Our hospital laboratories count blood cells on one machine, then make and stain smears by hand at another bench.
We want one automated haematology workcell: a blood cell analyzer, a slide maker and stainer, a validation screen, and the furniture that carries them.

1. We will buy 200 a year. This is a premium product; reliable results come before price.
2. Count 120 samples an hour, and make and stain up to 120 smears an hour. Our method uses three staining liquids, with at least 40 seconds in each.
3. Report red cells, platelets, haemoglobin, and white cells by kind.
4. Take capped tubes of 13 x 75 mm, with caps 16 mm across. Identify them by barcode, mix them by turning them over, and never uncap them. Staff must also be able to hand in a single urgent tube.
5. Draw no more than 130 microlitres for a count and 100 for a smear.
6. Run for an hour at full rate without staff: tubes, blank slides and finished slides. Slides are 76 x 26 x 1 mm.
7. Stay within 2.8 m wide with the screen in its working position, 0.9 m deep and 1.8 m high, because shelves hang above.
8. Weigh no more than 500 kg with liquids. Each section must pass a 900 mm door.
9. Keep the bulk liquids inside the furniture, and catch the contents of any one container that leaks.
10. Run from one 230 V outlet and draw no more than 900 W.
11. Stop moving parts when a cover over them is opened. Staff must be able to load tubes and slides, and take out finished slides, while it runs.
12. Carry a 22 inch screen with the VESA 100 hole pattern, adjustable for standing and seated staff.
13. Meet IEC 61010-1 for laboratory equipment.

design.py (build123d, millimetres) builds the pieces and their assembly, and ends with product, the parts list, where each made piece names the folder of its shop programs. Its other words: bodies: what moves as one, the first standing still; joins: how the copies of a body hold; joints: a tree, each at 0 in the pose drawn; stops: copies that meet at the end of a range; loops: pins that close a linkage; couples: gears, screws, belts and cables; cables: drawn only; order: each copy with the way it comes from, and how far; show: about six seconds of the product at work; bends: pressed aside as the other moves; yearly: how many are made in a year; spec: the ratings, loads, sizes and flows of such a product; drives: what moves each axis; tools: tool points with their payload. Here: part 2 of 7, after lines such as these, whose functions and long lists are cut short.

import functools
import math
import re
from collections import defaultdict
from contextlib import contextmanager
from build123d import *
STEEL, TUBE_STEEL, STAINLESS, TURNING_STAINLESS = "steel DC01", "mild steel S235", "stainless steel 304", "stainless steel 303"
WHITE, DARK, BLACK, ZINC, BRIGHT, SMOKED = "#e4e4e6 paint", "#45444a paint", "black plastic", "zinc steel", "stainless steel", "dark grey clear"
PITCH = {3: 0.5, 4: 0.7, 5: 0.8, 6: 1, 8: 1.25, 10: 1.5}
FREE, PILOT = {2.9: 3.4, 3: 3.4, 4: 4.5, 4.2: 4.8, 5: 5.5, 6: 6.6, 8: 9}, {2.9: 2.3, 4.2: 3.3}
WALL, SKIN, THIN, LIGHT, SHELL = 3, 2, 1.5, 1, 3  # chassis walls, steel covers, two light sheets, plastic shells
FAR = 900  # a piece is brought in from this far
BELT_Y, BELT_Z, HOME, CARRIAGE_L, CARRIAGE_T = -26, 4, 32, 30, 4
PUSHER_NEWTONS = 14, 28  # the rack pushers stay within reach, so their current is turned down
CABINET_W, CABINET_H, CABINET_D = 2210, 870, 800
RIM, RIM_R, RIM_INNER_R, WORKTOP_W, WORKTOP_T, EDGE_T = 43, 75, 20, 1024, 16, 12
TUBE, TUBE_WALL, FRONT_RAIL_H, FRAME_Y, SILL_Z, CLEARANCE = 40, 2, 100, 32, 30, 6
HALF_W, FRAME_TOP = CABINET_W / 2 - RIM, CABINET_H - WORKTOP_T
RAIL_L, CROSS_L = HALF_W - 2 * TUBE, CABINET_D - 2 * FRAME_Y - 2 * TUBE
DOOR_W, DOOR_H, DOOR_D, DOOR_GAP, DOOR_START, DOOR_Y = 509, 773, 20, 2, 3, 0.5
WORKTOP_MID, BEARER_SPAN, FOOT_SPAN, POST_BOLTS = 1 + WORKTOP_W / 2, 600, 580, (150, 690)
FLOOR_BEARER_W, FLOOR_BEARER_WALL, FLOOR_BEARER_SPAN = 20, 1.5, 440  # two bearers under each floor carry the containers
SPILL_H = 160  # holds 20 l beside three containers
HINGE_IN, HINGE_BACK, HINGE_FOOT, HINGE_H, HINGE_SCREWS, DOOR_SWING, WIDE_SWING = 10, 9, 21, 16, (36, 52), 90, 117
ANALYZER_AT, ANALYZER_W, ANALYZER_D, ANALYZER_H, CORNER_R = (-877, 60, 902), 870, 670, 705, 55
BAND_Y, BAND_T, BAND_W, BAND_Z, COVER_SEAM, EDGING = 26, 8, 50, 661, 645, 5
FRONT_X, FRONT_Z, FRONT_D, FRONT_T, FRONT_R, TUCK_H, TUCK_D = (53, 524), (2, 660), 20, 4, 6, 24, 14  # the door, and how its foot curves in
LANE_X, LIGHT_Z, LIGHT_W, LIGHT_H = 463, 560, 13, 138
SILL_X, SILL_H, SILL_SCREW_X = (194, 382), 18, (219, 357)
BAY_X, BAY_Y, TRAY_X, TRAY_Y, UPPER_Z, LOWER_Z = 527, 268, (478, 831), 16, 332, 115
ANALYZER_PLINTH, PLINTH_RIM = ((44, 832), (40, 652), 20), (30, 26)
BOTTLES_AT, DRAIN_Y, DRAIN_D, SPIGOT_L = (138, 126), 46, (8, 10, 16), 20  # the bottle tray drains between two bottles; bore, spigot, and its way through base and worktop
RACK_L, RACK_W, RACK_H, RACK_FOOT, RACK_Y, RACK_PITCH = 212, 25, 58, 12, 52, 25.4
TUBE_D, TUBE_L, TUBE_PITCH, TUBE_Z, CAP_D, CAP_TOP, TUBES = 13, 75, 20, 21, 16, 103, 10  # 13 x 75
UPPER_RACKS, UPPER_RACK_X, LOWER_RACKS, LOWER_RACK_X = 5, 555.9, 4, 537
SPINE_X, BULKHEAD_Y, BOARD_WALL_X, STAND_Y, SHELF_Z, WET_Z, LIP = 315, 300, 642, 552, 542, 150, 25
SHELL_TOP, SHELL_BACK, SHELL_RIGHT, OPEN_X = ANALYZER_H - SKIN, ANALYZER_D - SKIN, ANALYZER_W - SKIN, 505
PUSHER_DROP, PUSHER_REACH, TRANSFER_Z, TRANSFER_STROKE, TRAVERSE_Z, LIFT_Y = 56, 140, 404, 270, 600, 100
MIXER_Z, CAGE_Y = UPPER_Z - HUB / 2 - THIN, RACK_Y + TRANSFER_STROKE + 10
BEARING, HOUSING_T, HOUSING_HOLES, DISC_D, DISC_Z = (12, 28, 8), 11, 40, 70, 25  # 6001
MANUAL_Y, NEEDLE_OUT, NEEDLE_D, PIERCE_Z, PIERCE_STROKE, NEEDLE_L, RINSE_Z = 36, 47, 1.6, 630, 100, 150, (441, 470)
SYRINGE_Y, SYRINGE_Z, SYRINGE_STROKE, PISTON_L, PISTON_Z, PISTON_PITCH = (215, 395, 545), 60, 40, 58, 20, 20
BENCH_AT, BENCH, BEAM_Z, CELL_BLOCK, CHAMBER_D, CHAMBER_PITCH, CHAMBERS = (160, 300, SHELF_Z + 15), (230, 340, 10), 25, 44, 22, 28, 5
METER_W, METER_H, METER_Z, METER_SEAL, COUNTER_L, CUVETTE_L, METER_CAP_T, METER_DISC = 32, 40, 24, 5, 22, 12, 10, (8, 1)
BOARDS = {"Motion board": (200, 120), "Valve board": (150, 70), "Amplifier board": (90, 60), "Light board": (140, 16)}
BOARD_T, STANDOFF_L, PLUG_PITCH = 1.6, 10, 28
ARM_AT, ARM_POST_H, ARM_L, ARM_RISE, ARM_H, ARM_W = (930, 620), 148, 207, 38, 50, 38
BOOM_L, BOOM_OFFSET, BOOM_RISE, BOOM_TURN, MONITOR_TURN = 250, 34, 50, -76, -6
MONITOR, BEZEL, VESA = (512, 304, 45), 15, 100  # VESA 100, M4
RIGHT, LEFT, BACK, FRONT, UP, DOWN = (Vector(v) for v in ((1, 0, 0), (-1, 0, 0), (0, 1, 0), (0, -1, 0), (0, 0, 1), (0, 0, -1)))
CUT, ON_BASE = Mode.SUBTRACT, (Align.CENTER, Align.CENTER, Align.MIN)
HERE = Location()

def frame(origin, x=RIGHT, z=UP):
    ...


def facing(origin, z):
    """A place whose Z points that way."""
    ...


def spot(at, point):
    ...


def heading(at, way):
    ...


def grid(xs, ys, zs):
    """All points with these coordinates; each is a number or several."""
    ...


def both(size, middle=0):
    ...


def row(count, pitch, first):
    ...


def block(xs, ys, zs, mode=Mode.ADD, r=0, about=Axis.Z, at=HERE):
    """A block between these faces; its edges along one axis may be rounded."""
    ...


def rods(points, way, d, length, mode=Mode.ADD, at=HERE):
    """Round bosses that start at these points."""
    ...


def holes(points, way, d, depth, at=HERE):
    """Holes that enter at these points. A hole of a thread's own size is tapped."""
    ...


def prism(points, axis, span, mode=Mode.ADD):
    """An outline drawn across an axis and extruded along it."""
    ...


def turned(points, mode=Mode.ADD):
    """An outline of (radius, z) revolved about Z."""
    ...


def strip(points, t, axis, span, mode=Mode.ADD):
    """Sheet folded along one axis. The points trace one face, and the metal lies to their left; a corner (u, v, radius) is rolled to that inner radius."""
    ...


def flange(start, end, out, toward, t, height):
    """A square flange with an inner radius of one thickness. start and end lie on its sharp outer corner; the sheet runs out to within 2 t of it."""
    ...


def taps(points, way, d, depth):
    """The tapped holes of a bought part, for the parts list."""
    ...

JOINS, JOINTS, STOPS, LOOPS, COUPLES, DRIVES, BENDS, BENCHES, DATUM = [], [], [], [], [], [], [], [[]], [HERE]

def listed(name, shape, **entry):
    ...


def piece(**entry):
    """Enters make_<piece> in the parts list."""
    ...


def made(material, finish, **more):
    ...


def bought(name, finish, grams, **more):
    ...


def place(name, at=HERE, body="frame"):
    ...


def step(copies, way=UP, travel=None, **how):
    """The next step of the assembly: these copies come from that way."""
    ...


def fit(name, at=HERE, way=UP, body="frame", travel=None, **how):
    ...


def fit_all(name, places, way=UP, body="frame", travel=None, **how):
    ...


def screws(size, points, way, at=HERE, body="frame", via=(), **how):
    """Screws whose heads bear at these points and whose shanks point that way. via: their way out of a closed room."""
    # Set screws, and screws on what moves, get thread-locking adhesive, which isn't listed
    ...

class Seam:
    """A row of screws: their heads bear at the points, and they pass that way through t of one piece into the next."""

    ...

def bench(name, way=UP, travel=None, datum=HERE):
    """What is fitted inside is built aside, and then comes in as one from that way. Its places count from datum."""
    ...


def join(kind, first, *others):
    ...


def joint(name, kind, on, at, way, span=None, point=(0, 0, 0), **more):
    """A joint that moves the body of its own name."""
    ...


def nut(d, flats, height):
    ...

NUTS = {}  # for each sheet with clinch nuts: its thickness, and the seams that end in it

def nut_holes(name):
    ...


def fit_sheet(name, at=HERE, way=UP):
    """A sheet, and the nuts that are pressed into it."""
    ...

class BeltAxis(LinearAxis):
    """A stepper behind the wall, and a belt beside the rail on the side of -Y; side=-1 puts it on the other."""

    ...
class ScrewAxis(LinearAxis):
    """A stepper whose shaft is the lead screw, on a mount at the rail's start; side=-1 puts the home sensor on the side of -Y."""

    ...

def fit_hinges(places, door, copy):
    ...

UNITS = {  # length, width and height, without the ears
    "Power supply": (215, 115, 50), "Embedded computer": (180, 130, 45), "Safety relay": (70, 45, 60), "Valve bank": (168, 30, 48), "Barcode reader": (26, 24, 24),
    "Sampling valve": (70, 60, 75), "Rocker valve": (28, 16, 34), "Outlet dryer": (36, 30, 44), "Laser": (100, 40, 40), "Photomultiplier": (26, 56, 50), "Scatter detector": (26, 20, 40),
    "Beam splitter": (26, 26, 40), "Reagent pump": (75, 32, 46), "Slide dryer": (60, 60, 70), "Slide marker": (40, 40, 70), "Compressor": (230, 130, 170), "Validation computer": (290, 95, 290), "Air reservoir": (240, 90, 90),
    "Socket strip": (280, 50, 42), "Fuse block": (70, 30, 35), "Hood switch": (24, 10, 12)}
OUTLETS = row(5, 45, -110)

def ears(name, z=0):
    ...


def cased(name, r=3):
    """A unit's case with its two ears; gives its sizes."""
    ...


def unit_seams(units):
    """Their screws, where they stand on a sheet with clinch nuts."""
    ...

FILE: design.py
@bought("magnetic safety switch 24 V", "yellow plastic", 12)
def make_hood_switch():
    with BuildPart() as part:
        cased("Hood switch", 1)
    return part.part


GALLERY_AT = 9, 8


@bought("bank of eight 3/2 solenoid valves 24 V 2 W on a gallery, PEEK, with barbs, caps and one plug", BLACK, 480)
def make_valve_bank():
    """Each valve joins its common barb (+Y) to its rest barb (-Y), or when switched on to the gallery, which has a barb at each end."""
    with BuildPart() as part:
        length, width, height = cased("Valve bank", 1)
        for x in row(7, length / 8, -3 * length / 8):
            block(both(3, x), both(width), (14, height), CUT)
        for side in (BACK, FRONT):
            rods(grid(row(8, length / 8, -3.5 * length / 8), side.Y * width / 2, 8), side, 3, 7)
        for end in (LEFT, RIGHT):
            rods([(end.X * length / 2, *GALLERY_AT)], end, 3, 7)
    return part.part


@bought("barcode reader 5 V", BLACK, 30)
def make_barcode_reader():
    with BuildPart() as part:
        length, width, height = cased("Barcode reader", 1)
        block(both(18), (width / 2 - 1, width / 2), (8, 20), CUT)
    return part.part


@bought("ceramic sampling and distribution valve, 12 ports, with its 24 V indexing drive", "#ece6d4 plastic", 520)
def make_sampling_valve():
    with BuildPart() as part:
        length, width, height = cased("Sampling valve")
        for k in range(3):
            rods([(0, 0, height + 9 * k)], UP, 44 - 3 * (k % 2), 9)  # three lapped discs
        rods([(0, 0, height + 27)], UP, 16, 14)
    return part.part


ROCKER_BARBS, ROCKER_BARB_Z = {"rest": -9, "common": 0, "switched": 9}, 9


@bought("3/2 rocker solenoid valve 24 V 2 W, PEEK, swept volume 12 microlitres, with three tube ports", BLACK, 40)
def make_rocker_valve():
    with BuildPart() as part:
        length, width, height = cased("Rocker valve", 1)
        rods(grid(ROCKER_BARBS.values(), width / 2, ROCKER_BARB_Z), BACK, 3, 7)
    return part.part


@bought("laser module 488 nm 20 mW, 5 V, with interlock input", "black anodised aluminium", 330)
def make_laser():
    with BuildPart() as part:
        length, width, height = cased("Laser")
        rods([(length / 2, 0, BEAM_Z)], RIGHT, 14, 2)
    return part.part


def detector(name):
    with BuildPart() as part:
        length, width, height = cased(name, 1)
        holes([(0, -width / 2, BEAM_Z)], BACK, 10, 2)
    return part.part


@bought("photomultiplier module 5 V with filter", "black anodised aluminium", 110)
def make_photomultiplier():
    return detector("Photomultiplier")


@bought("forward scatter photodiode with amplifier, 5 V", "black anodised aluminium", 35)
def make_scatter_detector():
    return detector("Scatter detector")


SPLITTER = "filter cube with a dichroic mirror, long pass 505 nm"


def dichroic(mode=Mode.ADD):
    block(both(18), both(1), (BEAM_Z - 9, UNITS["Beam splitter"][2]), mode, at=Rot(0, 0, -45))


@bought(SPLITTER, "black anodised aluminium", 44)
def make_beam_splitter():
    """Light enters along +Y. The mirror turns the blue scatter toward -X, and lets the fluorescence through."""
    with BuildPart() as part:
        length, width, height = cased("Beam splitter", 1)
        holes([(0, -width / 2, BEAM_Z)], BACK, 12, width)
        holes([(0, 0, BEAM_Z)], LEFT, 10, length / 2)
        dichroic(CUT)
    return part.part


@bought(SPLITTER, "clear", 1, material="glass")
def make_dichroic_mirror():
    with BuildPart() as part:
        dichroic()
    return part.part


PUMP_BARBS = (14, 0), (28, -7), (28, 7)  # inlet, outlets


@bought("self-priming diaphragm pump 24 V 5 W, 0.3 l/min, 0.5 bar suction, PTFE, with twin outlet", BLACK, 150)
def make_reagent_pump():
    with BuildPart() as part:
        length, width, height = cased("Reagent pump")
        block((-length / 2, 5), both(width), (30, height), CUT)
        rods([(*at, height) for at in PUMP_BARBS], UP, 4, 10)
    return part.part


@bought("warm-air slide dryer 24 V 30 W with thermostat and thermal fuse", BLACK, 180)
def make_slide_dryer():
    with BuildPart() as part:
        length, width, height = cased("Slide dryer")
        holes([(0, 0, height)], DOWN, 50, 3)
        block((-length / 2 - 14, 0), both(40), (32, 42))  # nozzle
    return part.part


@bought("PTC fan heater 24 V 20 W, air at 45 C, with thermostat and thermal fuse", BLACK, 70)
def make_outlet_dryer():
    """It draws air in at the top and blows down through its foot."""
    with BuildPart() as part:
        length, width, height = cased("Outlet dryer", 2)
        holes([(0, 0, height)], DOWN, width - 4, 3)
        block(both(length - 8), both(width - 8), (0, 3), CUT, r=2)
    return part.part


@bought("slide marking head 24 V", BLACK, 190)
def make_slide_marker():
    with BuildPart() as part:
        length, width, height = cased("Slide marker")
        block(both(22), (-55, 0), (30, 60))
    return part.part


@bought("oil-free compressor 230 V 120 W with pressure switch and thermal cut-out, on rubber mounts", "aluminium", 6500)
def make_compressor():
    with BuildPart() as part:
        length, width, height = cased("Compressor", 8)
        block(both(length - 110), both(width), (110, height), CUT)
        rods([(-length / 2 + 50, 0, 95)], RIGHT, 110, length - 100)
    return part.part


@bought("air reservoir 1.5 l, 4 bar, with safety valve and a regulator set to 0.5 bar", "aluminium", 1100)
def make_air_reservoir():
    with BuildPart() as part:
        length, width, height = cased("Air reservoir", 20)
        rods([(60, 0, height)], UP, 36, 55)
    return part.part


@bought("small form factor computer 230 V 180 W", BLACK, 5200)
def make_validation_computer():
    with BuildPart() as part:
        length, width, height = cased("Validation computer", 4)
        for z in row(8, 12, 40):
            block((-length / 2, 1 - length / 2), both(70), (z, z + 5), CUT)
    return part.part


@bought("distribution strip 250 V 10 A: inlet IEC C14, circuit breaker and five outlets C13", BLACK, 520)
def make_socket_strip():
    with BuildPart() as part:
        length, width, height = cased("Socket strip")
        for x in OUTLETS:
            block(both(24, x), both(30), (height - 3, height), CUT, r=3)
        block((length / 2 - 16, length / 2), both(24), (14, 31), CUT)
    return part.part


FAN_HOLES = grid(both(71.5), both(71.5), 0)


@bought("fan 80 x 25, 24 V 2 W", BLACK, 85, threads=taps(FAN_HOLES, UP, 4, 8))
def make_fan():
    with BuildPart() as part:
        block(both(80), both(80), (0, 25), r=4)
        holes([(0, 0, 0)], UP, 76, 25)
        rods([(0, 0, 0)], UP, 32, 24)
        for k in range(4):
            block((0, 39), both(4), (0, 3), at=Rot(0, 0, 90 * k))
        for k in range(7):
            block((15, 36), both(18), both(1.5), at=Rot(0, 0, k * 360 / 7) * Pos(0, 0, 14) * Rot(40, 0, 0))
        holes(FAN_HOLES, UP, 4, 8)
    return part.part


INLET_HOLES = grid(both(40), 0, 0)


@bought("mains inlet IEC C14, 250 V 6 A, with filter and two fuses", BLACK, 70, threads=taps(INLET_HOLES, UP, 3, 5))
def make_mains_inlet():
    with BuildPart() as part:
        block(both(50), both(32), (0, 5), r=3)
        block(both(30), both(26), (5, 50))
        block(both(24), both(17), (0, 16), CUT, r=2)
        holes(INLET_HOLES, UP, 3, 5)
    return part.part


def service_holes(fan, inlet):
    """Grille and inlet window in a rear panel; both units sit on its inner face."""
    for k in range(-4, 5):
        block(both(2 * math.sqrt(38 ** 2 - (8 * k) ** 2) - 6), both(4, 8 * k), (-SKIN, 0), CUT, r=1.9, at=fan)
    holes(FAN_HOLES, DOWN, FREE[4], SKIN, fan)
    block(both(28), both(21), (-SKIN, 0), CUT, r=2, at=inlet)
    holes(INLET_HOLES, DOWN, FREE[3], SKIN, inlet)


LOCK_WASHER_T, LUG_T = 0.7, 0.8


@bought("serrated lock washer DIN 6798 A4.3", BRIGHT, 0.2, material=STAINLESS)
def make_earth_lock_washer():
    with BuildPart() as part:
        turned([(2.15, 0), (4, 0), (4, LOCK_WASHER_T), (2.15, LOCK_WASHER_T)])
    return part.part


@bought("ring terminal M4 for an earth wire", "brass", 0.8, material="copper")
def make_earth_lug():
    with BuildPart() as part:
        block((-4, 14), both(8), (0, LUG_T), r=3.9)
        rods([(10, 0, 0)], UP, 4, 6)
        holes([(0, 0, 0)], UP, 4.3, LUG_T)
    return part.part


@piece(bought="STUD M4x10", finish=ZINC)
def make_earth_stud():
    with BuildPart() as part:
        turned([(0, 0), (2, 0), (2, 9.52), (1.55, 10), (0, 10)])
    return part.part


@piece(bought="ISO4032 M4", finish=BRIGHT)
def make_earth_nut():
    return nut(4, 7, 3.2)


LUGS = {}


def fit_earth(name, at, cover=None):
    """A lug under a screw of its own, or on a stud in a cover; the paint is masked round it."""
    out, top = heading(at, UP), at * Pos(0, 0, LOCK_WASHER_T + LUG_T)
    if cover:
        join("press", cover, fit("Earth stud", at * Pos(0, 0, -SKIN), -out, travel=15))
    fit("Earth lock washer", at, out, travel=30)
    LUGS[name] = fit("Earth lug", at * Pos(0, 0, LOCK_WASHER_T), out, travel=30)
    if cover:
        fit("Earth nut", top, out, travel=30)
    else:
        screws("ISO4762 M4x6", [(0, 0, 0)], DOWN, top)


FITTING_L = 9


@bought("barbed fitting M5 with face seal, PVDF", "white plastic", 0.5, threads=[{"male": True, "d": 5, "pitch": PITCH[5], "from": [0, 0, 0], "to": [0, 0, -5]}])
def make_barb_fitting():
    with BuildPart() as part:
        turned([(0.7, -5), (2.5, -5), (2.5, 0), (3.8, 0), (3.8, 3), (1.5, 3), (1.5, FITTING_L), (0.7, FITTING_L)])
    return part.part


FITTINGS = {}


def fit_barbs(name, points, out, body="frame"):
    FITTINGS[name] = fit_all("Barb fitting", [facing(p, out) for p in points], out, body, 15)


LINE_WAYS, LINE_WAY_D, BUSHING_D = {}, 36, 39


@functools.cache
def make_bushing(t):
    r = BUSHING_D / 2
    with BuildPart() as part:
        turned([(LINE_WAY_D / 2, -1.5), (r + 1.5, -1.5), (r + 1.5, 0), (r - 0.1, 0), (r - 0.1, t), (r + 0.4, t), (r - 0.4, t + 2.5), (LINE_WAY_D / 2, t + 2.5)])
    return part.part


def line_ways(wall):
    """Holes for tubing and cables."""
    points, way, t = LINE_WAYS[wall]
    holes(points, way, BUSHING_D, t)


def fit_wall(name, way=UP):
    """A wall with the bushings in its holes."""
    points, through, t = LINE_WAYS[name]
    bushing = listed(f"Bushing {t}", functools.partial(make_bushing, t), bought=f"snap bushing {BUSHING_D} for sheet of {t}", finish=BLACK, material="PA6", grams=2)
    wall = fit_sheet(name, HERE, way)
    join("snap", wall, *fit_all(bushing, [facing(p, through) for p in points], -through, travel=15))
    return wall


GROMMET_WALL, GROMMETS = 2, {}  # for each sheet with a grommet: where the hole enters, its way, the sheet's thickness, the bore


@functools.cache
def make_grommet(t, bore):
    r = bore / 2 + GROMMET_WALL
    with BuildPart() as part:
        turned([(bore / 2, -1.5), (r + 1.5, -1.5), (r + 1.5, 0), (r - 0.1, 0), (r - 0.1, t), (r + 0.5, t), (r - 0.4, t + 2), (bore / 2, t + 2)])
    return part.part


def grommet_hole(wall):
    point, way, t, bore = GROMMETS[wall]
    holes([point], way, bore + 2 * GROMMET_WALL, t)


def fit_grommet(wall, body="frame"):
    point, way, t, bore = GROMMETS[wall.rpartition("-")[0]]
    name = listed(f"Grommet {bore}x{t}", functools.partial(make_grommet, t, bore), bought=f"grommet of bore {bore} for sheet of {t}", finish="black rubber", material="rubber EPDM", grams=round(0.1 + bore / 20, 1))
    join("snap", wall, fit(name, facing(point, way), -way, body, 15))


def fit_services(fan, inlet):
    for name, at, size, points in (("Fan", fan, "ISO7380 M4x8", FAN_HOLES), ("Mains inlet", inlet, "ISO7380 M3x6", INLET_HOLES)):
        fit(name, at, heading(at, UP))
        screws(size, [(x, y, -SKIN) for x, y, _ in points], UP, at)


@functools.cache
def make_standoff(d, outside, length):
    with BuildPart() as part:
        rods([(0, 0, 0)], UP, outside, length)
        holes([(0, 0, 0)], UP, d, length)
    return part.part


STANDOFF_D = {3: 4.2, 4: 7.1}


def fit_standoffs(d, length, places, wall):
    """Self-clinching; each place lies on the sheet's far face."""
    name = listed(f"Standoff M{d}x{length}", functools.partial(make_standoff, d, STANDOFF_D[d], length), bought=f"STANDOFF M{d}x{length}", finish=ZINC)
    join("press", wall, *fit_all(name, places, -heading(places[0], UP), travel=length + 5))


# ======================================================================== boards


def board_holes(name, z=0):
    length, width = BOARDS[name]
    return grid([*both(length - 10), *[0] * (length > 160)], both(width - 10) if width > 30 else 0, z)


def bare_board(name):
    with BuildPart() as part:
        block(*map(both, BOARDS[name]), (0, BOARD_T))
        holes(board_holes(name), UP, 3.2, BOARD_T)
    return part.part


@made("FR4", "#1f6b3a plastic")
def make_motion_board():
    """A controller, six stepper drivers and six home inputs."""
    return bare_board("Motion board")


@made("FR4", "#1f6b3a plastic")
def make_valve_board():
    """Thirty-two switched outputs for valves and pumps, and two for heaters."""
    return bare_board("Valve board")


@made("FR4", "#1f6b3a plastic")
def make_amplifier_board():
    return bare_board("Amplifier board")


@made("FR4", "#1f6b3a plastic")
def make_light_board():
    return bare_board("Light board")


def standoff_holes(boards):
    for name, at in boards:
        holes(board_holes(name), DOWN, STANDOFF_D[3], SKIN, at)


def fit_boards(boards, wall):
    """Each place lies on the near face of a wall."""
    for name, at in boards:
        fit_standoffs(3, STANDOFF_L, [at * Pos(p) for p in board_holes(name, -SKIN)], wall)
        fit(name, at * Pos(0, 0, STANDOFF_L - SKIN), heading(at, UP))
        screws("ISO7380 M3x6", board_holes(name, STANDOFF_L - SKIN + BOARD_T), DOWN, at)


# ======================================================================== cabinet: two welded frames, each faced with a dark border round its doors

FRAME_FRONT, FRAME_BACK = FRAME_Y + TUBE / 2, CABINET_D - FRAME_Y - TUBE / 2
FLOOR_Z, FOOT_PLATE_T = SILL_Z + TUBE, 6
DOOR_EDGES = DOOR_START, DOOR_START + 2 * DOOR_W + DOOR_GAP
HINGE_X = DOOR_EDGES[0] + HINGE_IN, DOOR_EDGES[1] - HINGE_IN
HINGE_Z = SILL_Z + TUBE / 2, FRAME_TOP - FRONT_RAIL_H + 13
HINGE_BOLTS = [*(HINGE_X[0] + x for x in HINGE_SCREWS), *(HINGE_X[1] - x for x in HINGE_SCREWS)]
CATCH_X = sum(DOOR_EDGES) / 2
PANEL_SCREWS_X, FLOOR_SCREWS_X = both(800), both(600)
WORKTOP_SCREWS = grid(both(BEARER_SPAN), both(500), -WORKTOP_T)
RAIL_MID = HALF_W / 2


def box_tube(length, height=TUBE):
    """Square or rectangular tube along X about the origin."""
    block(both(length), both(TUBE), both(height), r=2 * TUBE_WALL, about=Axis.X)
    block(both(length), both(TUBE - 2 * TUBE_WALL), both(height - 2 * TUBE_WALL), CUT, r=TUBE_WALL, about=Axis.X)


def screw_ways(points, way, access=11):
    """Screws go in through a tube's near wall at these points, and bear on its far wall."""
    holes(points, way, access, TUBE_WALL)
    holes(points, way, FREE[5], TUBE)


def either_hand(xs):
    """The rails serve both halves."""
    return sorted({side * (x - RAIL_MID) for x in xs for side in (-1, 1)})


POST_L = FRAME_TOP - CLEARANCE


@made(TUBE_STEEL, DARK)
def make_post():
    with BuildPart() as part:
        box_tube(POST_L)
        screw_ways(grid([z - CLEARANCE - POST_L / 2 for z in POST_BOLTS], 0, TUBE / 2), DOWN, 14)
    return part.part


@made(TUBE_STEEL, DARK)
def make_front_rail():
    z = HINGE_Z[1] - FRAME_TOP + FRONT_RAIL_H / 2
    with BuildPart() as part:
        box_tube(RAIL_L, FRONT_RAIL_H)
        screw_ways(grid(either_hand([*HINGE_BOLTS, *both(36, CATCH_X)]), TUBE / 2, z), FRONT)
    return part.part


@made(TUBE_STEEL, DARK)
def make_sill_rail():
    with BuildPart() as part:
        box_tube(RAIL_L)
        screw_ways(grid(either_hand(HINGE_BOLTS), TUBE / 2, 0), FRONT)
        holes(grid(FLOOR_SCREWS_X, 0, TUBE / 2), DOWN, PILOT[4.2], TUBE_WALL)
    return part.part


@made(TUBE_STEEL, DARK)
def make_back_rail():
    with BuildPart() as part:
        box_tube(RAIL_L)
        holes(grid(PANEL_SCREWS_X, TUBE / 2, 0), FRONT, PILOT[4.2], TUBE_WALL)
        holes(grid(FLOOR_SCREWS_X, 0, TUBE / 2), DOWN, PILOT[4.2], TUBE_WALL)
    return part.part


@made(TUBE_STEEL, DARK)
def make_bearer():
    with BuildPart() as part:
        box_tube(CROSS_L)
        screw_ways(grid([y for _, y, _ in WORKTOP_SCREWS[:2]], 0, -TUBE / 2), UP)
    return part.part


@made(TUBE_STEEL, DARK)
def make_floor_bearer():
    w, t = FLOOR_BEARER_W, FLOOR_BEARER_WALL
    with BuildPart() as part:
        block(both(CROSS_L), both(w), both(TUBE), r=2 * t, about=Axis.X)
        block(both(CROSS_L), both(w - 2 * t), both(TUBE - 2 * t), CUT, r=t, about=Axis.X)
    return part.part


@made(TUBE_STEEL, DARK)
def make_foot_rail():
    with BuildPart() as part:
        box_tube(CROSS_L)
        holes(grid(both(FOOT_SPAN), 0, -TUBE / 2), UP, 12, TUBE_WALL)
    return part.part


@made(TUBE_STEEL, DARK)
def make_foot_plate():
    with BuildPart() as part:
        block(both(26), both(50), (-FOOT_PLATE_T, 0), r=3)
        holes([(0, 0, 0)], DOWN, 10, FOOT_PLATE_T)
    return part.part


BORDER_X, BORDER_Z, BORDER_LIP = HINGE_X[1] - 13.5, HINGE_Z[1] + HINGE_H / 2 + 1, FRAME_Y - DOOR_Y - DOOR_D - 0.5


@made(STEEL, DARK)
def make_right_border():
    """One smooth band over rail and posts. It runs on behind the doors, where a lip shuts the gap."""
    t, x, right, top = LIGHT, BORDER_X + 2 * LIGHT, HALF_W - 0.3, FRAME_TOP - 2
    with BuildPart() as part:
        prism([(0.5, top), (0.5, BORDER_Z), (x + 2, BORDER_Z), (x + 2, BORDER_Z - 2), (x, BORDER_Z - 2), (x, CLEARANCE), (right, CLEARANCE), (right, top)], "Y", (FRAME_Y - t, FRAME_Y))
        flange((BORDER_X, FRAME_Y, CLEARANCE), (BORDER_X, FRAME_Y, BORDER_Z - 2), LEFT, FRONT, t, BORDER_LIP)
    return part.part


@made(STEEL, DARK)
def make_left_border():
    right = make_right_border()
    with BuildPart() as part:
        mirror(right, about=Plane.YZ)
    return part.part


@bought("levelling foot M10, pad 40", "black rubber", 70, threads=[{"male": True, "d": 10, "pitch": PITCH[10], "from": [0, 0, 16], "to": [0, 0, 55]}])
def make_cabinet_foot():
    with BuildPart() as part:
        turned([(0, 0), (20, 0), (20, 5), (8, 11), (8, 16), (5, 16), (5, 55), (0, 55)])
    return part.part


@piece(bought="ISO4035 M10", finish=BRIGHT)
def make_cabinet_lock_nut():
    return nut(10, 16, 5)


FLOOR_SCREWS = Seam("TAPPING 4.2x9.5", grid(FLOOR_SCREWS_X, both(FRAME_BACK - FRAME_FRONT), SKIN), DOWN, SKIN)
PLANT = [("Compressor", Pos(310, 215, SKIN)), ("Air reservoir", Pos(310, 75, SKIN)), ("Validation computer", Pos(400, -160, SKIN) * Rot(0, 0, 90)), ("Socket strip", Pos(310, 315, SKIN))]
FLOOR_EARTH, NUTS["Cabinet floor"] = (455, 135, SKIN), (SKIN, unit_seams(PLANT))


@made(STEEL, DARK)
def make_cabinet_floor():
    with BuildPart() as part:
        block(both(RAIL_L - 12), both(CROSS_L + 2 * TUBE - 8), (0, SKIN), r=3)
        FLOOR_SCREWS.clear()
        nut_holes("Cabinet floor")
        holes([FLOOR_EARTH], DOWN, 4, SKIN)
    return part.part


def pan(xs, ys, t, height, z=0):
    """A tray folded up on four sides, with open corners."""
    block((xs[0] + 2 * t, xs[1] - 2 * t), (ys[0] + 2 * t, ys[1] - 2 * t), (z, z + t))
    for x, out in zip(xs, (LEFT, RIGHT)):
        flange((x, ys[0] + 2 * t + 0.5, z), (x, ys[1] - 2 * t - 0.5, z), out, UP, t, height)
    for y, out in zip(ys, (FRONT, BACK)):
        flange((xs[0] + 2 * t + 0.5, y, z), (xs[1] - 2 * t - 0.5, y, z), out, UP, t, height)


@made(STAINLESS, BRIGHT)
def make_spill_tray():
    """Its corners are sealed with a fillet of silicone, but drawn open"""
    with BuildPart() as part:
        pan(both(600), both(620), 1, SPILL_H)
    return part.part


BACK_SCREWS = Seam("TAPPING 4.2x9.5", grid(PANEL_SCREWS_X, LIGHT, (HINGE_Z[0], FRAME_TOP - TUBE / 2)), FRONT, LIGHT)


HOSE_WAY_AT, HOSE_WAY = (WORKTOP_MID - RAIL_MID, 0, 750), (120, 100)


def hose_way(grow, ys, mode=Mode.ADD, at=HERE):
    block(both(HOSE_WAY[0] + 2 * grow), ys, both(HOSE_WAY[1] + 2 * grow), mode, 20 + grow, Axis.Y, at)


@bought("edge grommet for an opening of 120 x 100", "black rubber", 8, material="rubber EPDM")
def make_edge_grommet():
    with BuildPart() as part:
        for grow, ys in ((2, (LIGHT, LIGHT + 1.5)), (0, (0, LIGHT)), (0.6, (-1, 0))):
            hose_way(grow, ys)
        hose_way(-1.5, both(6), CUT)
    return part.part


@made(STEEL, WHITE)
def make_cabinet_back():
    with BuildPart() as part:
        block(both(HALF_W - 6), (0, LIGHT), (SILL_Z, FRAME_TOP - 2), r=3, about=Axis.Y)
        hose_way(0, (0, LIGHT), CUT, Pos(HOSE_WAY_AT))
        for x, _, z in grid((-330, 330), 0, row(8, 16, 150)):
            block(both(160, x), (0, LIGHT), both(6, z), CUT, r=2.9, about=Axis.Y)
        BACK_SCREWS.clear()
    return part.part


@made("phenolic laminate", "#e4e4e6 plastic")
def make_worktop():
    with BuildPart() as part:
        block(both(WORKTOP_W), both(CABINET_D), (-WORKTOP_T, 0))
        block(both(140), (CABINET_D / 2 - 30, CABINET_D), (-WORKTOP_T, 0), CUT, r=10)  # way down for lines and cables
        holes(WORKTOP_SCREWS, UP, 5, WORKTOP_T - 2)
        holes([(ARM_AT[0] - WORKTOP_MID, ARM_AT[1] - CABINET_D / 2, 0)], DOWN, FREE[8], WORKTOP_T)
        holes([(ANALYZER_AT[0] + BOTTLES_AT[0] + WORKTOP_MID, ANALYZER_AT[1] + BOTTLES_AT[1] + DRAIN_Y - CABINET_D / 2, 0)], DOWN, DRAIN_D[2], WORKTOP_T)  # for the bottle tray's drain hose
    return part.part


@made("phenolic laminate", "#e4e4e6 plastic")
def make_worktop_edge():
    with BuildPart() as part:
        block(both(WORKTOP_W), (0, EDGE_T), (-RIM, -WORKTOP_T))
    return part.part


CHEEK_TOP = WORKTOP_W + 2 - CABINET_W / 2  # where the cheek meets the worktop, from its outer face


@made(STEEL, WHITE)
def make_cheek_skin():
    with BuildPart() as part:
        strip([(0, CLEARANCE), (0, CABINET_H, RIM_R - THIN), (CHEEK_TOP, CABINET_H)], THIN, "Y", both(CABINET_D - 2 * SKIN))
    return part.part


@made(STEEL, WHITE)
def make_cheek_rim():
    with BuildPart() as part:
        prism([(0, CLEARANCE), (0, CABINET_H, RIM_R), (CHEEK_TOP, CABINET_H), (CHEEK_TOP, CABINET_H - RIM), (-RIM, CABINET_H - RIM, RIM_INNER_R), (-RIM, CLEARANCE)], "Y", both(SKIN))
    return part.part


CHEEK_SCREWS = Seam("ISO4762 M5x8", grid(-RIM - TUBE_WALL, both(FRAME_BACK - FRAME_FRONT), POST_BOLTS), RIGHT, TUBE_WALL)
NUTS["Cheek liner"] = SKIN, [CHEEK_SCREWS]


@made(STEEL, WHITE)
def make_cheek_liner():
    with BuildPart() as part:
        block((-RIM, SKIN - RIM), both(CABINET_D - 2 * SKIN), (CLEARANCE, CABINET_H - RIM - RIM_INNER_R))
        block((-RIM, SKIN - RIM), both(CROSS_L - 40), (FLOOR_Z + 30, FRAME_TOP - 120), CUT, r=30, about=Axis.X)
        nut_holes("Cheek liner")
    return part.part


@made(STEEL, WHITE)
def make_cabinet_door():
    with BuildPart() as part:
        pan(both(DOOR_W), both(DOOR_H), THIN, DOOR_D)
    return part.part


CATCH_DEPTH = FRAME_Y - DOOR_Y - DOOR_D


@bought("magnetic catch for two doors, 30 N each", "#45444a plastic", 30, threads=taps(grid(both(36), 0, 0), FRONT, 5, 8))
def make_door_catch():
    with BuildPart() as part:
        block(both(52), (-CATCH_DEPTH, 0), both(16), r=2, about=Axis.Y)
        holes(grid(both(36), 0, 0), FRONT, 5, 8)
    return part.part


def container(length, width, height, neck):
    with BuildPart() as part:
        block(both(length), both(width), (0, height), r=width / 8)
        fillet(part.faces().sort_by(Axis.Z)[-1].edges(), width / 10)
        rods([(0, 0, height)], UP, neck, 24)
        rods([(0, 0, height + 24)], UP, 6, 12)  # pick-up cap with level probe
    return part.part


DRUM = 280, 280, 290, 50


@bought("reagent container 20 l with pick-up cap, full", "white plastic", 20600, material="HDPE")
def make_diluent_container():
    return container(*DRUM)


@bought("waste container 20 l with level switch, half full", "#d8c84a plastic", 10600, material="HDPE")
def make_waste_container():
    return container(*DRUM)


@bought("stain container 5 l with pick-up cap, full", "white plastic", 4700, material="HDPE")
def make_stain_container():
    return container(130, 180, 240, 42)


@piece(bought="ISO4032 M5", finish=BRIGHT)
def make_frame_nut():
    return nut(5, 8, 4.7)


SPILL_TRAYS = {side: Pos(x, CABINET_D / 2, FLOOR_Z + SKIN) for side, x in ((-1, -RAIL_MID), (1, RAIL_MID - 170))}
STOCK = {-1: [("Waste container", -145, -150), ("Diluent container", -145, 150), ("Diluent container", 145, 150)], 1: [("Stain container", x, 150) for x in (-200, -40, 120)]}


def fit_cabinet_half(side):
    """side: -1 the left half, 1 the right one."""
    name, mid = "left" if side < 0 else "right", side * RAIL_MID
    turn, deep = Rot(0, 0, 90 - 90 * side), Rot(0, 0, 90)
    ends = side * TUBE / 2, side * (HALF_W - TUBE / 2)
    with bench(name + " cabinet", RIGHT * side):
        posts = fit_all("Post", [frame((x, y, CLEARANCE + POST_L / 2), UP, RIGHT * side * inward) for x, inward in zip(ends, (1, -1)) for y in (FRAME_FRONT, FRAME_BACK)])
        front = [fit("Front rail", Pos(mid, FRAME_FRONT, FRAME_TOP - FRONT_RAIL_H / 2), FRONT), fit("Sill rail", Pos(mid, FRAME_FRONT, HINGE_Z[0]), FRONT)]
        back = fit_all("Back rail", [Pos(mid, FRAME_BACK, z) for z in (FRAME_TOP - TUBE / 2, HINGE_Z[0])], BACK)
        for k, rails in enumerate((front, back)):
            for rail in rails:
                join("weld", rail, *posts[k::2])
        join("weld", fit(name.capitalize() + " border", HERE, FRONT), front[0], *posts[::2])
        for bearer in fit_all("Bearer", [Pos(x, CABINET_D / 2, FRAME_TOP - TUBE / 2) * deep for x in both(BEARER_SPAN, side * WORKTOP_MID)]):
            join("weld", bearer, front[0], back[0])
        for bearer in fit_all("Floor bearer", [Pos(x, CABINET_D / 2, FLOOR_Z - TUBE / 2) * deep for x in both(FLOOR_BEARER_SPAN, mid)], DOWN):
            join("weld", bearer, front[1], back[1])
        for k, x in enumerate(ends):
            rail = fit("Foot rail", Pos(x, CABINET_D / 2, HINGE_Z[0]) * deep, DOWN)
            join("weld", rail, *posts[2 * k:2 * k + 2])
            join("weld", rail, *fit_all("Foot plate", [Pos(x, y, SILL_Z) for y in both(FOOT_SPAN, CABINET_D / 2)], DOWN))
        for part, z in (("Cabinet lock nut", SILL_Z - FOOT_PLATE_T - 5), ("Cabinet foot", 0)):
            fit_all(part, [Pos(p) for p in grid(ends, both(FOOT_SPAN, CABINET_D / 2), z)], DOWN)
        at = Pos(mid, CABINET_D / 2, FLOOR_Z)
        with bench(name + " floor", [UP * 5, BACK * FAR]):
            floor = (fit_sheet if side > 0 else fit)("Cabinet floor", at)
            if side > 0:
                fit_earth("cabinet", at * Pos(FLOOR_EARTH), floor)
        FLOOR_SCREWS.fit(at)
        cheek = Pos(side * CABINET_W / 2, CABINET_D / 2, 0) * turn
        with bench(name + " cheek", RIGHT * side):
            liner = fit_sheet("Cheek liner", cheek)
            skin = fit("Cheek skin", cheek, RIGHT * side)
            for way in (FRONT, BACK):
                join("weld", fit("Cheek rim", Pos(way * (CABINET_D - SKIN) / 2) * cheek, way), skin, liner)
        CHEEK_SCREWS.fit(cheek, via=[LEFT * side * 60])
        top = Pos(side * WORKTOP_MID, CABINET_D / 2, CABINET_H)
        with bench(name + " worktop"):
            join("glue", fit("Worktop", top), fit("Worktop edge", top * Pos(0, -CABINET_D / 2, 0), DOWN))
        screws("ISO4762 M5x12", [(x, y, z - TUBE_WALL) for x, y, z in WORKTOP_SCREWS], UP, top, via=[DOWN * 60])
        if side > 0:
            for unit, where in sorted(PLANT, key=lambda unit: -unit[1].position.Y):
                fit(unit, at * where, [UP * 20, FRONT * FAR])
                screws("ISO7380 M4x8", ears(unit, 3), DOWN, at * where)
        join("rests", fit("Spill tray", SPILL_TRAYS[side], [UP * 20, FRONT * FAR]), floor)
        catch = fit("Door catch", Pos(side * CATCH_X, FRAME_Y, HINGE_Z[1]), FRONT)
        screws("ISO4762 M5x8", grid(both(36, side * CATCH_X), FRAME_Y + TUBE_WALL, HINGE_Z[1]), FRONT, via=[BACK * 60])
        for k, hand in enumerate((side, -side)):
            door = f"{name} {'outer' if k else 'inner'} door"
            pins = [Pos(side * HINGE_X[k], FRAME_Y - HINGE_FOOT, z) * Rot(0, 90 - 90 * hand, 0) for z in HINGE_Z]
            with bench(door, FRONT):
                leaf = fit("Cabinet door", frame((side * DOOR_EDGES[k] + hand * DOOR_W / 2, DOOR_Y, CLEARANCE + DOOR_H / 2), RIGHT, BACK), FRONT, door)
                fit_hinges(pins, door, leaf)
            for pin in pins:
                screws("ISO4762 M5x8", grid(HINGE_SCREWS, HINGE_FOOT + TUBE_WALL, 0), FRONT, pin, via=[BACK * 60])
            joint(door, "hinge", "frame", pins[0], DOWN, (0, DOOR_SWING), holds_by=[leaf, catch])
            STOPS.append({"joint": door, "at": 0, "between": [leaf, catch]})


def fit_cabinet():
    for side in (-1, 1):
        fit_cabinet_half(side)
    for y in (FRAME_FRONT, FRAME_BACK):
        for z, over in zip(POST_BOLTS, ([UP * 150], [])):  # the lower ones pass over the spill tray's wall
            screws("ISO4762 M5x12", [(TUBE_WALL, y, z)], LEFT, via=[RIGHT * 60, *over, BACK * FAR])
    fit_all("Frame nut", [facing(p, LEFT) for p in grid(-TUBE_WALL, (FRAME_FRONT, FRAME_BACK), POST_BOLTS)], LEFT, travel=60)


def close_cabinet():
    for k, side in enumerate(STOCK, 1):
        for kind, x, y in STOCK[side]:
            join("rests", fit(kind, SPILL_TRAYS[side] * Pos(x, y, 1), [UP * (SPILL_H + 5), BACK * FAR]), f"Spill tray-{k}")
        at = Pos(side * RAIL_MID, CABINET_D - FRAME_Y, 0)
        join("snap", fit("Cabinet back", at, BACK), fit("Edge grommet", at * Pos(HOSE_WAY_AT), BACK, travel=15))
        BACK_SCREWS.fit(at)


# ======================================================================== monitor and its bought arm

ARM = "monitor arm with gas spring and friction joints, VESA 100"
SILVER = "#b4b2b8 paint"
BOOM_PIVOT, TONGUE, PAN_OUT, TILT_OUT, PLATE_OUT = (12, 22), 16, 30, 28, 16
PAN, TILT = (-79, 119), (-86, 40)
VESA_HOLES = grid(both(VESA), 0, both(VESA))


@bought(ARM, "black paint", 420, threads=taps([(0, 0, 0)], UP, 8, 22))
def make_arm_post():
    with BuildPart() as part:
        turned([(0, 0), (32, 0), (32, 6), (16, 10, 6), (16, ARM_POST_H), (8, ARM_POST_H), (8, ARM_POST_H + 40), (0, ARM_POST_H + 40)])
        holes([(0, 0, 0)], UP, 8, 22)
    return part.part


@bought(ARM, SILVER, 620)
def make_arm_link():
    r, top = ARM_W / 2, ARM_H + ARM_RISE
    with BuildPart() as part:
        prism([(-r, 0), (42, 3, 60), (ARM_L - 50, top - 44, 60), (ARM_L + r, top - 44), (ARM_L + r, top), (ARM_L - 22, top), (55, ARM_H, 150), (-r, ARM_H)], "Y", both(ARM_W))
        block((-r, ARM_L + r), both(ARM_W + 0.2), (0, top), Mode.INTERSECT, r=r - 0.5)
        rods([(0, 0, 0)], UP, ARM_W - 4, 6)
        holes([(0, 0, 0)], UP, 16.1, 40.1)
        holes([(ARM_L, 0, top)], DOWN, 14.1, 35.1)
    return part.part


def boom_pins(u, z):
    rods(grid(u, -ARM_W / 2, (z, z + BOOM_OFFSET)), BACK, 8, ARM_W)


@bought(ARM, SILVER, 150)
def make_arm_knuckle():
    with BuildPart() as part:
        turned([(0, -35), (7, -35), (7, 0), (ARM_W / 2, 0), (ARM_W / 2, 8), (0, 8)])
        prism([(-22, 2), (20, 2), (20, 64, 7), (2, 64, 7), (-22, 42, 6)], "Y", both(TONGUE))
        boom_pins(*BOOM_PIVOT)
    return part.part


def boom_link():
    """One side of the parallelogram, forked at both ends."""
    with BuildPart() as part:
        block((-9, BOOM_L + 9), both(ARM_W), both(18), r=8.9, about=Axis.Y)
        for x in (0, BOOM_L):
            block(both(124, x), both(TONGUE + 0.3), both(20), CUT)
        holes(grid((0, BOOM_L), -ARM_W / 2, 0), BACK, 8.1, ARM_W)
    return part.part


@bought(ARM, SILVER, 380)
def make_arm_upper_boom():
    return boom_link()


@bought(ARM, "black paint", 420)
def make_arm_lower_boom():
    return boom_link()


@bought(ARM, SILVER, 130)
def make_arm_head():
    with BuildPart() as part:
        prism([(-8, -8, 7), (PAN_OUT + 8, -8), (PAN_OUT + 8, 20), (12, 20), (12, BOOM_OFFSET + 8, 4), (-8, BOOM_OFFSET + 8, 7)], "Y", both(TONGUE))
        boom_pins(0, 0)
        rods([(PAN_OUT, 0, 20)], UP, 10, 34)
    return part.part


@bought(ARM, "black paint", 80)
def make_arm_swivel():
    """Its tongue points to -Y."""
    with BuildPart() as part:
        rods([(0, 0, 0)], UP, 24, 36)
        block(both(TONGUE), (-TILT_OUT - 9, 0), both(18, 18), r=8, about=Axis.X)
        rods([(-14, -TILT_OUT, 18)], RIGHT, 8, 28)
        holes([(0, 0, 0)], UP, 10.1, 34.1)
    return part.part


@bought(ARM, "black paint", 260)
def make_arm_plate():
    with BuildPart() as part:
        block(both(VESA + 16), (-PLATE_OUT - 3, -PLATE_OUT), both(VESA + 16), r=8, about=Axis.Y)
        for x in ((TONGUE / 2 + 0.15, 14), (-14, -TONGUE / 2 - 0.15)):
            prism([(-PLATE_OUT, -14), (9, -9, 8), (9, 9, 8), (-PLATE_OUT, 14)], "X", x)
        holes([(-14, 0, 0)], RIGHT, 8.1, 28)
        holes([(x, -PLATE_OUT, z) for x, _, z in VESA_HOLES], FRONT, FREE[4], 3)
    return part.part


MONITOR_NAME = "monitor 22 inch, 230 V 20 W, VESA 100"


@bought(MONITOR_NAME, BLACK, 2200, threads=taps(VESA_HOLES, FRONT, 4, 10))
def make_monitor():
    width, height, depth = MONITOR
    with BuildPart() as part:
        block(both(width), (-depth, 20 - depth), both(height), r=4, about=Axis.Y)
        with BuildSketch(Plane.XZ.offset(depth - 20)):
            RectangleRounded(width - 90, height - 50, 50)
        extrude(amount=20 - depth, taper=45)
        block(both(width - 2 * BEZEL), (-depth, 4 - depth), (BEZEL + 3 - height / 2, height / 2 - BEZEL), CUT)
        holes(VESA_HOLES, FRONT, 4, 10)
    return part.part


@bought(MONITOR_NAME, "#2f4aa6 plastic", 800)
def make_monitor_panel():
    width, height, depth = MONITOR
    with BuildPart() as part:
        block(both(width - 2 * BEZEL), (1.5 - depth, 4 - depth), (BEZEL + 3 - height / 2, height / 2 - BEZEL))
    return part.part


WASHER_T = 2


@bought("large washer ISO 7093, 8.4 x 24 x 2", BRIGHT, 6, material=STAINLESS)
def make_post_washer():
    with BuildPart() as part:
        turned([(4.2, 0), (12, 0), (12, WASHER_T), (4.2, WASHER_T)])
    return part.part

def fit_monitor():
    post = Pos(*ARM_AT, CABINET_H)
    link = post * Pos(0, 0, ARM_POST_H)
    knuckle = link * Pos(ARM_L, 0, ARM_H + ARM_RISE) * Rot(0, 0, BOOM_TURN)
    lower = knuckle * Pos(BOOM_PIVOT[0], 0, BOOM_PIVOT[1])
    upper, raised = lower * Pos(0, 0, BOOM_OFFSET), Rot(0, -BOOM_RISE, 0)
    head = lower * Pos(spot(raised, (BOOM_L, 0, 0)))
    swivel = head * Pos(PAN_OUT, 0, 20) * Rot(0, 0, MONITOR_TURN - BOOM_TURN)
    plate = swivel * Pos(0, -TILT_OUT, 18)
    chain = [("Arm post", post, "frame"), ("Arm link", link, "monitor swivel"), ("Arm knuckle", knuckle, "monitor elbow"), ("Arm upper boom", upper * raised, "monitor lift"),
             ("Arm head", head, "monitor head"), ("Arm swivel", swivel, "monitor pan"), ("Arm plate", plate, "monitor tilt"), ("Arm lower boom", lower * raised, "monitor stay")]
    parts = step([place(*link) for link in chain])
    fit("Post washer", post * Pos(0, 0, -WORKTOP_T - WASHER_T), [DOWN * 50, BACK * FAR])
    screws("ISO4762 M8x35", [(0, 0, -WORKTOP_T - WASHER_T)], UP, post, via=[DOWN * 50, BACK * FAR])
    screen = plate * Pos(0, -PLATE_OUT - 3, 0)
    step([place("Monitor", screen, "monitor tilt"), place("Monitor panel", screen, "monitor tilt")], heading(screen, FRONT))
    screws("ISO4762 M4x10", [(x, 3, z) for x, _, z in VESA_HOLES], FRONT, screen, "monitor tilt")
    joint("monitor swivel", "hinge", "frame", link, UP, (-70, 110), holds_by=parts[0:2])
    joint("monitor elbow", "hinge", "monitor swivel", knuckle, UP, (0, 160), holds_by=parts[1:3])
    joint("monitor lift", "hinge", "monitor elbow", upper, FRONT, (-45, 5), holds_by=parts[2:4])
    joint("monitor head", "hinge", "monitor lift", head, FRONT, point=(0, 0, BOOM_OFFSET))
    joint("monitor stay", "hinge", "monitor elbow", lower, FRONT)
    joint("monitor pan", "hinge", "monitor head", swivel, UP, PAN, holds_by=parts[4:6])
    joint("monitor tilt", "hinge", "monitor pan", plate, RIGHT, TILT, holds_by=parts[5:7])
    LOOPS.append({"between": ["monitor stay", "monitor head"], "at": list(head.position), "axis": list(heading(head, FRONT))})


# ======================================================================== analyzer: layout of the inside

WET_X = SPINE_X - WALL  # the spine parts rack handling, on its right, from the wet side
BULK_BACK, RACK_BACK = BULKHEAD_Y + WALL, RACK_Y + RACK_L
FEED_HOME, PUSHER_W, FEED_STROKE = 811, 30, 330
LAST_RACK_X = UPPER_RACK_X + (UPPER_RACKS - 1) * RACK_PITCH
BLADE_Y, FIRST_TUBE_Y, FOOT_OUT, CRADLE_T = RACK_Y + 4, RACK_Y + TRANSFER_STROKE + TUBE_PITCH, 24, 8

FEED = BeltAxis("rack feed", frame((FEED_HOME + HOME, BULKHEAD_Y, UPPER_Z - PUSHER_DROP), LEFT, FRONT), FEED_STROKE, FEED_HOME - LAST_RACK_X - (RACK_W + PUSHER_W) / 2 - 0.1, 50, side=-1, socket=180, newtons=PUSHER_NEWTONS)
OUTPUT = BeltAxis("rack output", frame((760 + HOME, BULKHEAD_Y, LOWER_Z - PUSHER_DROP), LEFT, FRONT), FEED_STROKE, FEED_STROKE, 50, side=-1, socket=180, newtons=PUSHER_NEWTONS)
LIFT = ScrewAxis("rack lift", frame((SPINE_X, LIFT_Y, 45), UP, RIGHT), UPPER_Z - LOWER_Z, UPPER_Z - LOWER_Z, 80)
TRANSFER = BeltAxis("rack transfer", frame((SPINE_X, BLADE_Y + FOOT_OUT + TRANSFER_STROKE + HOME, TRANSFER_Z), FRONT, RIGHT), TRANSFER_STROKE, TRANSFER_STROKE, 150)
NEEDLE_REST = MANUAL_Y + NEEDLE_OUT + FOOT_OUT + 500
TRAVERSE = BeltAxis("needle traverse", frame((SPINE_X, NEEDLE_REST + HOME, TRAVERSE_Z), FRONT, RIGHT), 500, NEEDLE_REST - FIRST_TUBE_Y - NEEDLE_OUT - FOOT_OUT, 200, socket=-90)
PIERCE = ScrewAxis("needle piercing", frame((LANE_X, FIRST_TUBE_Y + NEEDLE_OUT, PIERCE_Z), DOWN, FRONT), PIERCE_STROKE, 0, 80, on="needle traverse", socket=90)
SYRINGES = [ScrewAxis(f"{name} syringes", frame((WET_X, y, SYRINGE_Z), UP, LEFT), SYRINGE_STROKE, 0, 20, lead=2) for name, y in zip(("sample", "reagent", "sheath"), SYRINGE_Y)]
MIXER = frame((LANE_X, STAND_Y + WALL, MIXER_Z), DOWN, BACK)  # on the back of the rotor stand; X points to the motor
MIXER_INDEX = MIXER * Rot(0, 0, 135)

BASE_TOP, INNER_BACK = WALL, SHELL_BACK - WALL
SPINE_FOOT = Seam("ISO7380 M4x6", grid(WET_X - 13, (100, 290, 610), BASE_TOP + WALL), DOWN, WALL)
BULKHEAD_FOOT = Seam("ISO7380 M4x6", grid((360, 560, 730), BULK_BACK + 13, BASE_TOP + WALL), DOWN, WALL)
BULKHEAD_SPINE = Seam("ISO7380 M4x6", grid(SPINE_X + WALL, BULK_BACK + 13, (100, 305)), LEFT, WALL)
STAND_FOOT = Seam("ISO7380 M4x6", grid(both(56, LANE_X), STAND_Y + 45, BASE_TOP + WALL), DOWN, WALL)
BOARD_WALL_FOOT = Seam("ISO7380 M4x6", grid(BOARD_WALL_X + 13, (380, 620), BASE_TOP + SKIN), DOWN, SKIN)
BOARD_WALL_FRONT = Seam("ISO7380 M4x6", grid(BOARD_WALL_X + 13, BULK_BACK + SKIN, (170, 600)), FRONT, SKIN)
POST_FOOT = Seam("ISO7380 M4x6", grid((18, 38), BAND_Y + BAND_T + 15, BASE_TOP + SKIN), DOWN, SKIN)
WET_FOOT = Seam("ISO7380 M4x6", grid((32, 208), (230, 560), BASE_TOP + SKIN), DOWN, SKIN)
SHELF_SPINE = Seam("ISO7380 M4x6", grid(WET_X - SKIN, (90, 330, 580), SHELF_Z + 13), RIGHT, SKIN)
BAY_WALL_FOOT = Seam("ISO7380 M4x6", grid(BAY_X - 15, (70, 230), BASE_TOP + SKIN), DOWN, SKIN)
BAY_WALL_BACK = Seam("ISO7380 M4x6", grid(BAY_X - 14, BULKHEAD_Y - SKIN, (490, 670)), BACK, SKIN)
BAY_STANDOFFS = [(x, BAY_Y, z) for x, z in ((545, 365), (850, 420), (545, 680), (790, 680), (545, 129), (850, 190))]
REAR_BASE, REAR_SPINE, REAR_WALL = (Seam("ISO7380 M4x6", grid(x, ANALYZER_D, z), FRONT, SKIN) for x, z in (((120, 450, 780), 17), (WET_X - 13, (200, 500)), (BOARD_WALL_X + 13, (200, 600))))
LEFT_POST = Seam("ISO7380 M4x6", grid(0, BAND_Y + BAND_T + 13, (90, SHELF_Z + 13)), RIGHT, SKIN)
LEFT_BASE, LEFT_REAR, LEFT_SHELF = (Seam("ISO7380 M4x6", grid(0, y, z), RIGHT, SKIN) for y, z in (((100, 560), 17), (SHELL_BACK - 13, (320, 620)), ((80, 560), SHELF_Z + 13)))
RIGHT_BASE, RIGHT_REAR, RIGHT_BULKHEAD = (Seam("ISO7380 M4x6", grid(ANALYZER_W, y, z), LEFT, SKIN) for y, z in (((360, 600), 17), (SHELL_BACK - 13, (320, 620)), (BULK_BACK + 13, (320, 560))))
TOP_SPINE, TOP_BULKHEAD, TOP_REAR = (Seam("ISO7380 M4x6", grid(x, y, ANALYZER_H), DOWN, SKIN) for x, y in ((WET_X - 13, (80, 400)), ((560, 780), BULK_BACK + 13), ((120, 750), SHELL_BACK - 13)))
PLINTH_SCREWS = Seam("ISO7380 M4x6", grid((88, 380, 700), (ANALYZER_PLINTH[1][0] + 15, ANALYZER_PLINTH[1][1] - 15), -THIN), UP, THIN)
SILL_Y = 24
SILL_SCREWS = Seam("ISO7380 M5x8", grid(SILL_SCREW_X, SILL_Y - 4, 13), BACK, 4)
HOUSING_FRONT = Seam("ISO7380 M4x12", grid(both(HOUSING_HOLES, LANE_X), BULKHEAD_Y, MIXER_Z), BACK, WALL)
HOUSING_BACK = Seam("ISO7380 M4x12", grid(both(HOUSING_HOLES, LANE_X), STAND_Y + WALL, MIXER_Z), FRONT, WALL)
HATCH_FOOT = Seam("ISO7380 M4x12", grid(WET_X, 52, (300, 345)), RIGHT, WALL)
RINSE_SCREWS = Seam("ISO7380 M3x12", grid(both(44, LANE_X), FIRST_TUBE_Y + NEEDLE_OUT + WALL, sum(RINSE_Z) / 2), FRONT, WALL)
DOOR_PIN, DOOR_HINGE_Z = (FRONT_X[0] + 13, FRONT_T + HINGE_BACK), (90, 643)
CATCH_AT, CATCH_Y = (BAY_X - 17, 560), FRONT_D + 2
CATCH_SCREWS = Seam("ISO7380 M4x8", grid(CATCH_AT[0], CATCH_Y + SKIN, both(30, CATCH_AT[1])), FRONT, SKIN)

SPINE_UNITS = [("Valve bank", frame((WET_X, y, z), BACK, LEFT)) for y, z in ((215, 345), (440, 345), (170, 490), (385, 490), (555, 425))]
BULKHEAD_UNITS = [("Barcode reader", frame((OPEN_X + 12, BULKHEAD_Y, UPPER_Z + 50), UP, FRONT)), ("Rocker valve", frame((571, BULK_BACK, 525), RIGHT, BACK))]
BASE_UNITS = [(name, Pos(x, y, BASE_TOP) * Rot(0, 0, 90)) for name, x, y in (("Power supply", 770, 490), ("Reagent pump", 243, 300))]
WALL_UNITS = [(name, frame((BOARD_WALL_X, y, z), x, RIGHT)) for name, y, z, x in (("Embedded computer", 440, 180, BACK), ("Safety relay", 610, 170, UP), ("Fuse block", 500, 80, BACK))]
WALL_BOARDS = [(name, frame((BOARD_WALL_X, y, z), x, RIGHT)) for name, y, z, x in (("Motion board", 440, 360, BACK), ("Motion board", 440, 520, BACK), ("Valve board", 600, 350, UP), ("Valve board", 600, 530, UP))]
WET_UNITS = [("Sampling valve", Pos(120, 230, WET_Z))]
COUNTER_AT, PHOTOMETER_AT = Pos(150, 470, WET_Z), Pos(150, 370, WET_Z)
METER_FEET = Seam("ISO7380 M4x10", [*(spot(COUNTER_AT, p) for p in grid(0, both(COUNTER_L), -SKIN)), *(spot(PHOTOMETER_AT, p) for p in grid(both(METER_W / 2), 0, -SKIN))], UP, SKIN)
WET_BOARDS = [("Amplifier board", Pos(120, 555, WET_Z))]
CHAMBER_AT = Pos(75, 390, WET_Z) * Rot(0, 0, 90)
FAN_AT, INLET_AT = frame((750, SHELL_BACK, 560), RIGHT, FRONT), frame((800, SHELL_BACK, 110), RIGHT, FRONT)
LINE_WAYS.update({  # the holes, the way through the wall, and its thickness
    "Spine": ([(WET_X, y, z) for y, z in ((300, 668), (630, 500), (630, 80), (470, 60), (160, 55))], RIGHT, WALL),
    "Board wall": ([(BOARD_WALL_X - SKIN, y, z) for y, z in ((400, 610), (557, 242), (400, 65), (600, 65))], RIGHT, SKIN),
    "Bulkhead": ([(x, BULKHEAD_Y, z) for x, z in ((580, 170), (580, 470), (840, 50), (760, 392))], BACK, WALL),
    "Rear panel": ([(x, ANALYZER_D, z) for x, z in ((240, 70), (340, 70), (730, 110))], FRONT, SKIN),
    "Bay panel": ([(840, BAY_Y + SKIN, 50)], FRONT, SKIN)})
SMEAR_WAY = 285, 200  # where blood for smears crosses to the slide module
GROMMETS.update({"Spine": ((WET_X, 338, 160), RIGHT, WALL, 4), "Right cover": ((ANALYZER_W, *SMEAR_WAY), LEFT, SKIN, 10)})
